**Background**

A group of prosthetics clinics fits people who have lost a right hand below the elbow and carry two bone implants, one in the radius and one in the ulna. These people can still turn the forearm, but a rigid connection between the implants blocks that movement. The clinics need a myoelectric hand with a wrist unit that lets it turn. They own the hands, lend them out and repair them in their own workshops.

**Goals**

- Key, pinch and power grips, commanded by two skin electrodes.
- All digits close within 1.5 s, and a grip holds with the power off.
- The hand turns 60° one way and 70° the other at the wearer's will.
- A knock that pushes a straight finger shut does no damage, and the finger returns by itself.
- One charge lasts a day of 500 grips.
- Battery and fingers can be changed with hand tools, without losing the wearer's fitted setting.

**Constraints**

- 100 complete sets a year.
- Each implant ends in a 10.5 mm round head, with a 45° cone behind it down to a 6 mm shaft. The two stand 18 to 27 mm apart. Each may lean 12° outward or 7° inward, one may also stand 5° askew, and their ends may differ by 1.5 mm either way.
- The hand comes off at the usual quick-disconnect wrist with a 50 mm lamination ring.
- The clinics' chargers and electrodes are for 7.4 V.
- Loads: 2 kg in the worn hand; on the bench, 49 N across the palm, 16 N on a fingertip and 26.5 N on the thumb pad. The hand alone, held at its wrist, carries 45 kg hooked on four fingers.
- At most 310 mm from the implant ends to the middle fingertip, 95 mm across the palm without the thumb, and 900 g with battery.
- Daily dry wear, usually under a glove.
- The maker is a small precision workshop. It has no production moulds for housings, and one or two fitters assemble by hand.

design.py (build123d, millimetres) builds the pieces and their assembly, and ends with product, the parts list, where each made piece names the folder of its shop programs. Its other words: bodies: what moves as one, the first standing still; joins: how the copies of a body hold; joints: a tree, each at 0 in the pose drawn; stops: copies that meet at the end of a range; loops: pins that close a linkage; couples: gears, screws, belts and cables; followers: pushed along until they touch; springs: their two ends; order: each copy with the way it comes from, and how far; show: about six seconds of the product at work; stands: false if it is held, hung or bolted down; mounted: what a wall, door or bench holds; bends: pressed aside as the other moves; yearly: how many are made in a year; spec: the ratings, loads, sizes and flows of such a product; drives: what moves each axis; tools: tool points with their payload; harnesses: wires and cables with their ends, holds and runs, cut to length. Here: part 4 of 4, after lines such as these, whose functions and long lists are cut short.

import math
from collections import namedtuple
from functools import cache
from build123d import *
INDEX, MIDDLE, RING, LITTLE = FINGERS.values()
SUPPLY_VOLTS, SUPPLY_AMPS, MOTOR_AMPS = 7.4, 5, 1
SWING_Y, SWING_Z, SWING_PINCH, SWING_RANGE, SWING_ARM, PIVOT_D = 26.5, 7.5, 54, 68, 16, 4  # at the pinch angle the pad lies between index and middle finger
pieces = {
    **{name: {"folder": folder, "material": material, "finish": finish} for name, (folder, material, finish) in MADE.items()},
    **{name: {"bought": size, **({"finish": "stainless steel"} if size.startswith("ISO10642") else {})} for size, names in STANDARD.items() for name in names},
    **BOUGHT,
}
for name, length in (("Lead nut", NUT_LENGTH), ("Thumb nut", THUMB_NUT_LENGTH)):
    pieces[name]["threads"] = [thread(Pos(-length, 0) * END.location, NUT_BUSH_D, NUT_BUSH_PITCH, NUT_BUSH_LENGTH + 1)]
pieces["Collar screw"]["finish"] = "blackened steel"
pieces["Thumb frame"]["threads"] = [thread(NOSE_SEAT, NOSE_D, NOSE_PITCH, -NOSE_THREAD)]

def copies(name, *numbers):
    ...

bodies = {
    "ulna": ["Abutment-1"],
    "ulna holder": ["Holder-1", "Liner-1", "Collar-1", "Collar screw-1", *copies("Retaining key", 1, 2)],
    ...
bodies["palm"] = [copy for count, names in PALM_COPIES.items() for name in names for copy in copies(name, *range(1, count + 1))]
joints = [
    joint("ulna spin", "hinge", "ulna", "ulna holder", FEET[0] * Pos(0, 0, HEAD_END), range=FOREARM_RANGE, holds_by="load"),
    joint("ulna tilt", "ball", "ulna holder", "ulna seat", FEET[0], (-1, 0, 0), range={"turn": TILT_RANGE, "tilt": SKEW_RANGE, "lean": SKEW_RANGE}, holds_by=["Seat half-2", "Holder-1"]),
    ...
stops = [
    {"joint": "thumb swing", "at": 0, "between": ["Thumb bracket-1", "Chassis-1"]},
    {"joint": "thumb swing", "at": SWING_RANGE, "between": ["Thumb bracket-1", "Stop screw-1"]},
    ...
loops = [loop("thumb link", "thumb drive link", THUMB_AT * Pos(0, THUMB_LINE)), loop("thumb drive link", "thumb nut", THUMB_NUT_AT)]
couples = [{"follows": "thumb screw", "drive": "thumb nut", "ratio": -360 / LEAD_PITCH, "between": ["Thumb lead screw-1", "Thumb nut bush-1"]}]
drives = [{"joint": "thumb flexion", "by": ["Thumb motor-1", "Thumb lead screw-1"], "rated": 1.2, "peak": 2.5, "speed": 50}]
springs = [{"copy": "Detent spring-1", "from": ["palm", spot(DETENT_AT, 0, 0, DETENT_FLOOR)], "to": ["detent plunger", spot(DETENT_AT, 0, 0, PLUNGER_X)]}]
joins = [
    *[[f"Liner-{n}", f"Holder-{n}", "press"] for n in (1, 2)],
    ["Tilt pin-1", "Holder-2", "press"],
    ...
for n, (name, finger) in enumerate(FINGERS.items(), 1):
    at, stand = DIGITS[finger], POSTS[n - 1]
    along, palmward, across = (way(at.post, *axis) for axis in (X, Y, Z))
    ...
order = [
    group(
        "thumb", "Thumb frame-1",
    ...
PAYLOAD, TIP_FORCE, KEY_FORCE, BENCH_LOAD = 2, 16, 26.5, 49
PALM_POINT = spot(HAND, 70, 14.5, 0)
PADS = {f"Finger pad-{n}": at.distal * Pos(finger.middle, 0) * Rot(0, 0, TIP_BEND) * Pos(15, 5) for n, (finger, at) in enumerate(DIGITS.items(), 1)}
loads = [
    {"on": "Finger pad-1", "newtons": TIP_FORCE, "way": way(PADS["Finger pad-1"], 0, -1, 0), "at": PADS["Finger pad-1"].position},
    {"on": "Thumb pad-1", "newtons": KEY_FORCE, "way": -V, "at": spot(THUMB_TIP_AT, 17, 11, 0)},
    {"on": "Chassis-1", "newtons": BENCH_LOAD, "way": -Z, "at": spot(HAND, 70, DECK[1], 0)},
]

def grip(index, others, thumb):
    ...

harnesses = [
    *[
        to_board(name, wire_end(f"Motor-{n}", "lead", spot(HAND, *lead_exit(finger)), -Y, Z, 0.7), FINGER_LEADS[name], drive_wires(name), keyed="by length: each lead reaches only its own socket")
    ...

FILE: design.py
product = {
    "name": "Myoelectric prosthetic hand on a two-implant wrist adapter",
    "yearly": 100,
    "pieces": pieces,
    "bodies": bodies,
    "joins": joins,
    "joints": joints,
    "stops": stops,
    "loops": loops,
    "couples": couples,
    "followers": [{"joint": "thumb detent", "between": ["Detent plunger-1", "Detent plate-1"], "toward": 1}],
    "springs": springs,
    "bends": [["Thumb boot-1", name] for name in ("Palm cover-1", "Thumb bracket-1")],
    "drives": drives,
    "tools": [{"on": "Palm cover-1", "at": PALM_POINT, "payload_kg": PAYLOAD}, *[{"on": pad, "at": place.position, "payload_kg": PAYLOAD / len(PADS)} for pad, place in PADS.items()]],
    "harnesses": harnesses,
    "order": order,
    "show": [
        {"move": {**grip(0, 0, -16), "ulna spin": -60, "radius spin": -2, "thumb swing": SWING_PINCH}, "seconds": 1.2},
        {"move": grip(46.5, 49, 4.5), "seconds": 1},
        {"move": {"ulna spin": 70, "radius spin": 2}, "seconds": 1.4},
        {"move": {**grip(0, 0, -14), "thumb swing": 0}, "seconds": 1},
        {"move": {**grip(50, 78, 9.5), "ulna spin": 0, "radius spin": 0}, "seconds": 1.2},
        {"move": grip(INDEX.angle, INDEX.angle, 0), "seconds": 0.7},
    ],
    "stands": False,
    "mounted": copies("Abutment", 1, 2),  # each in its bone; the radius carries the second round the first and so turns the hand
    "spec": {"grams": 720, "volts": SUPPLY_VOLTS, "loads": loads},  # the mass is an estimate: a hand of 540 g, with adapter, sleeve and battery
}
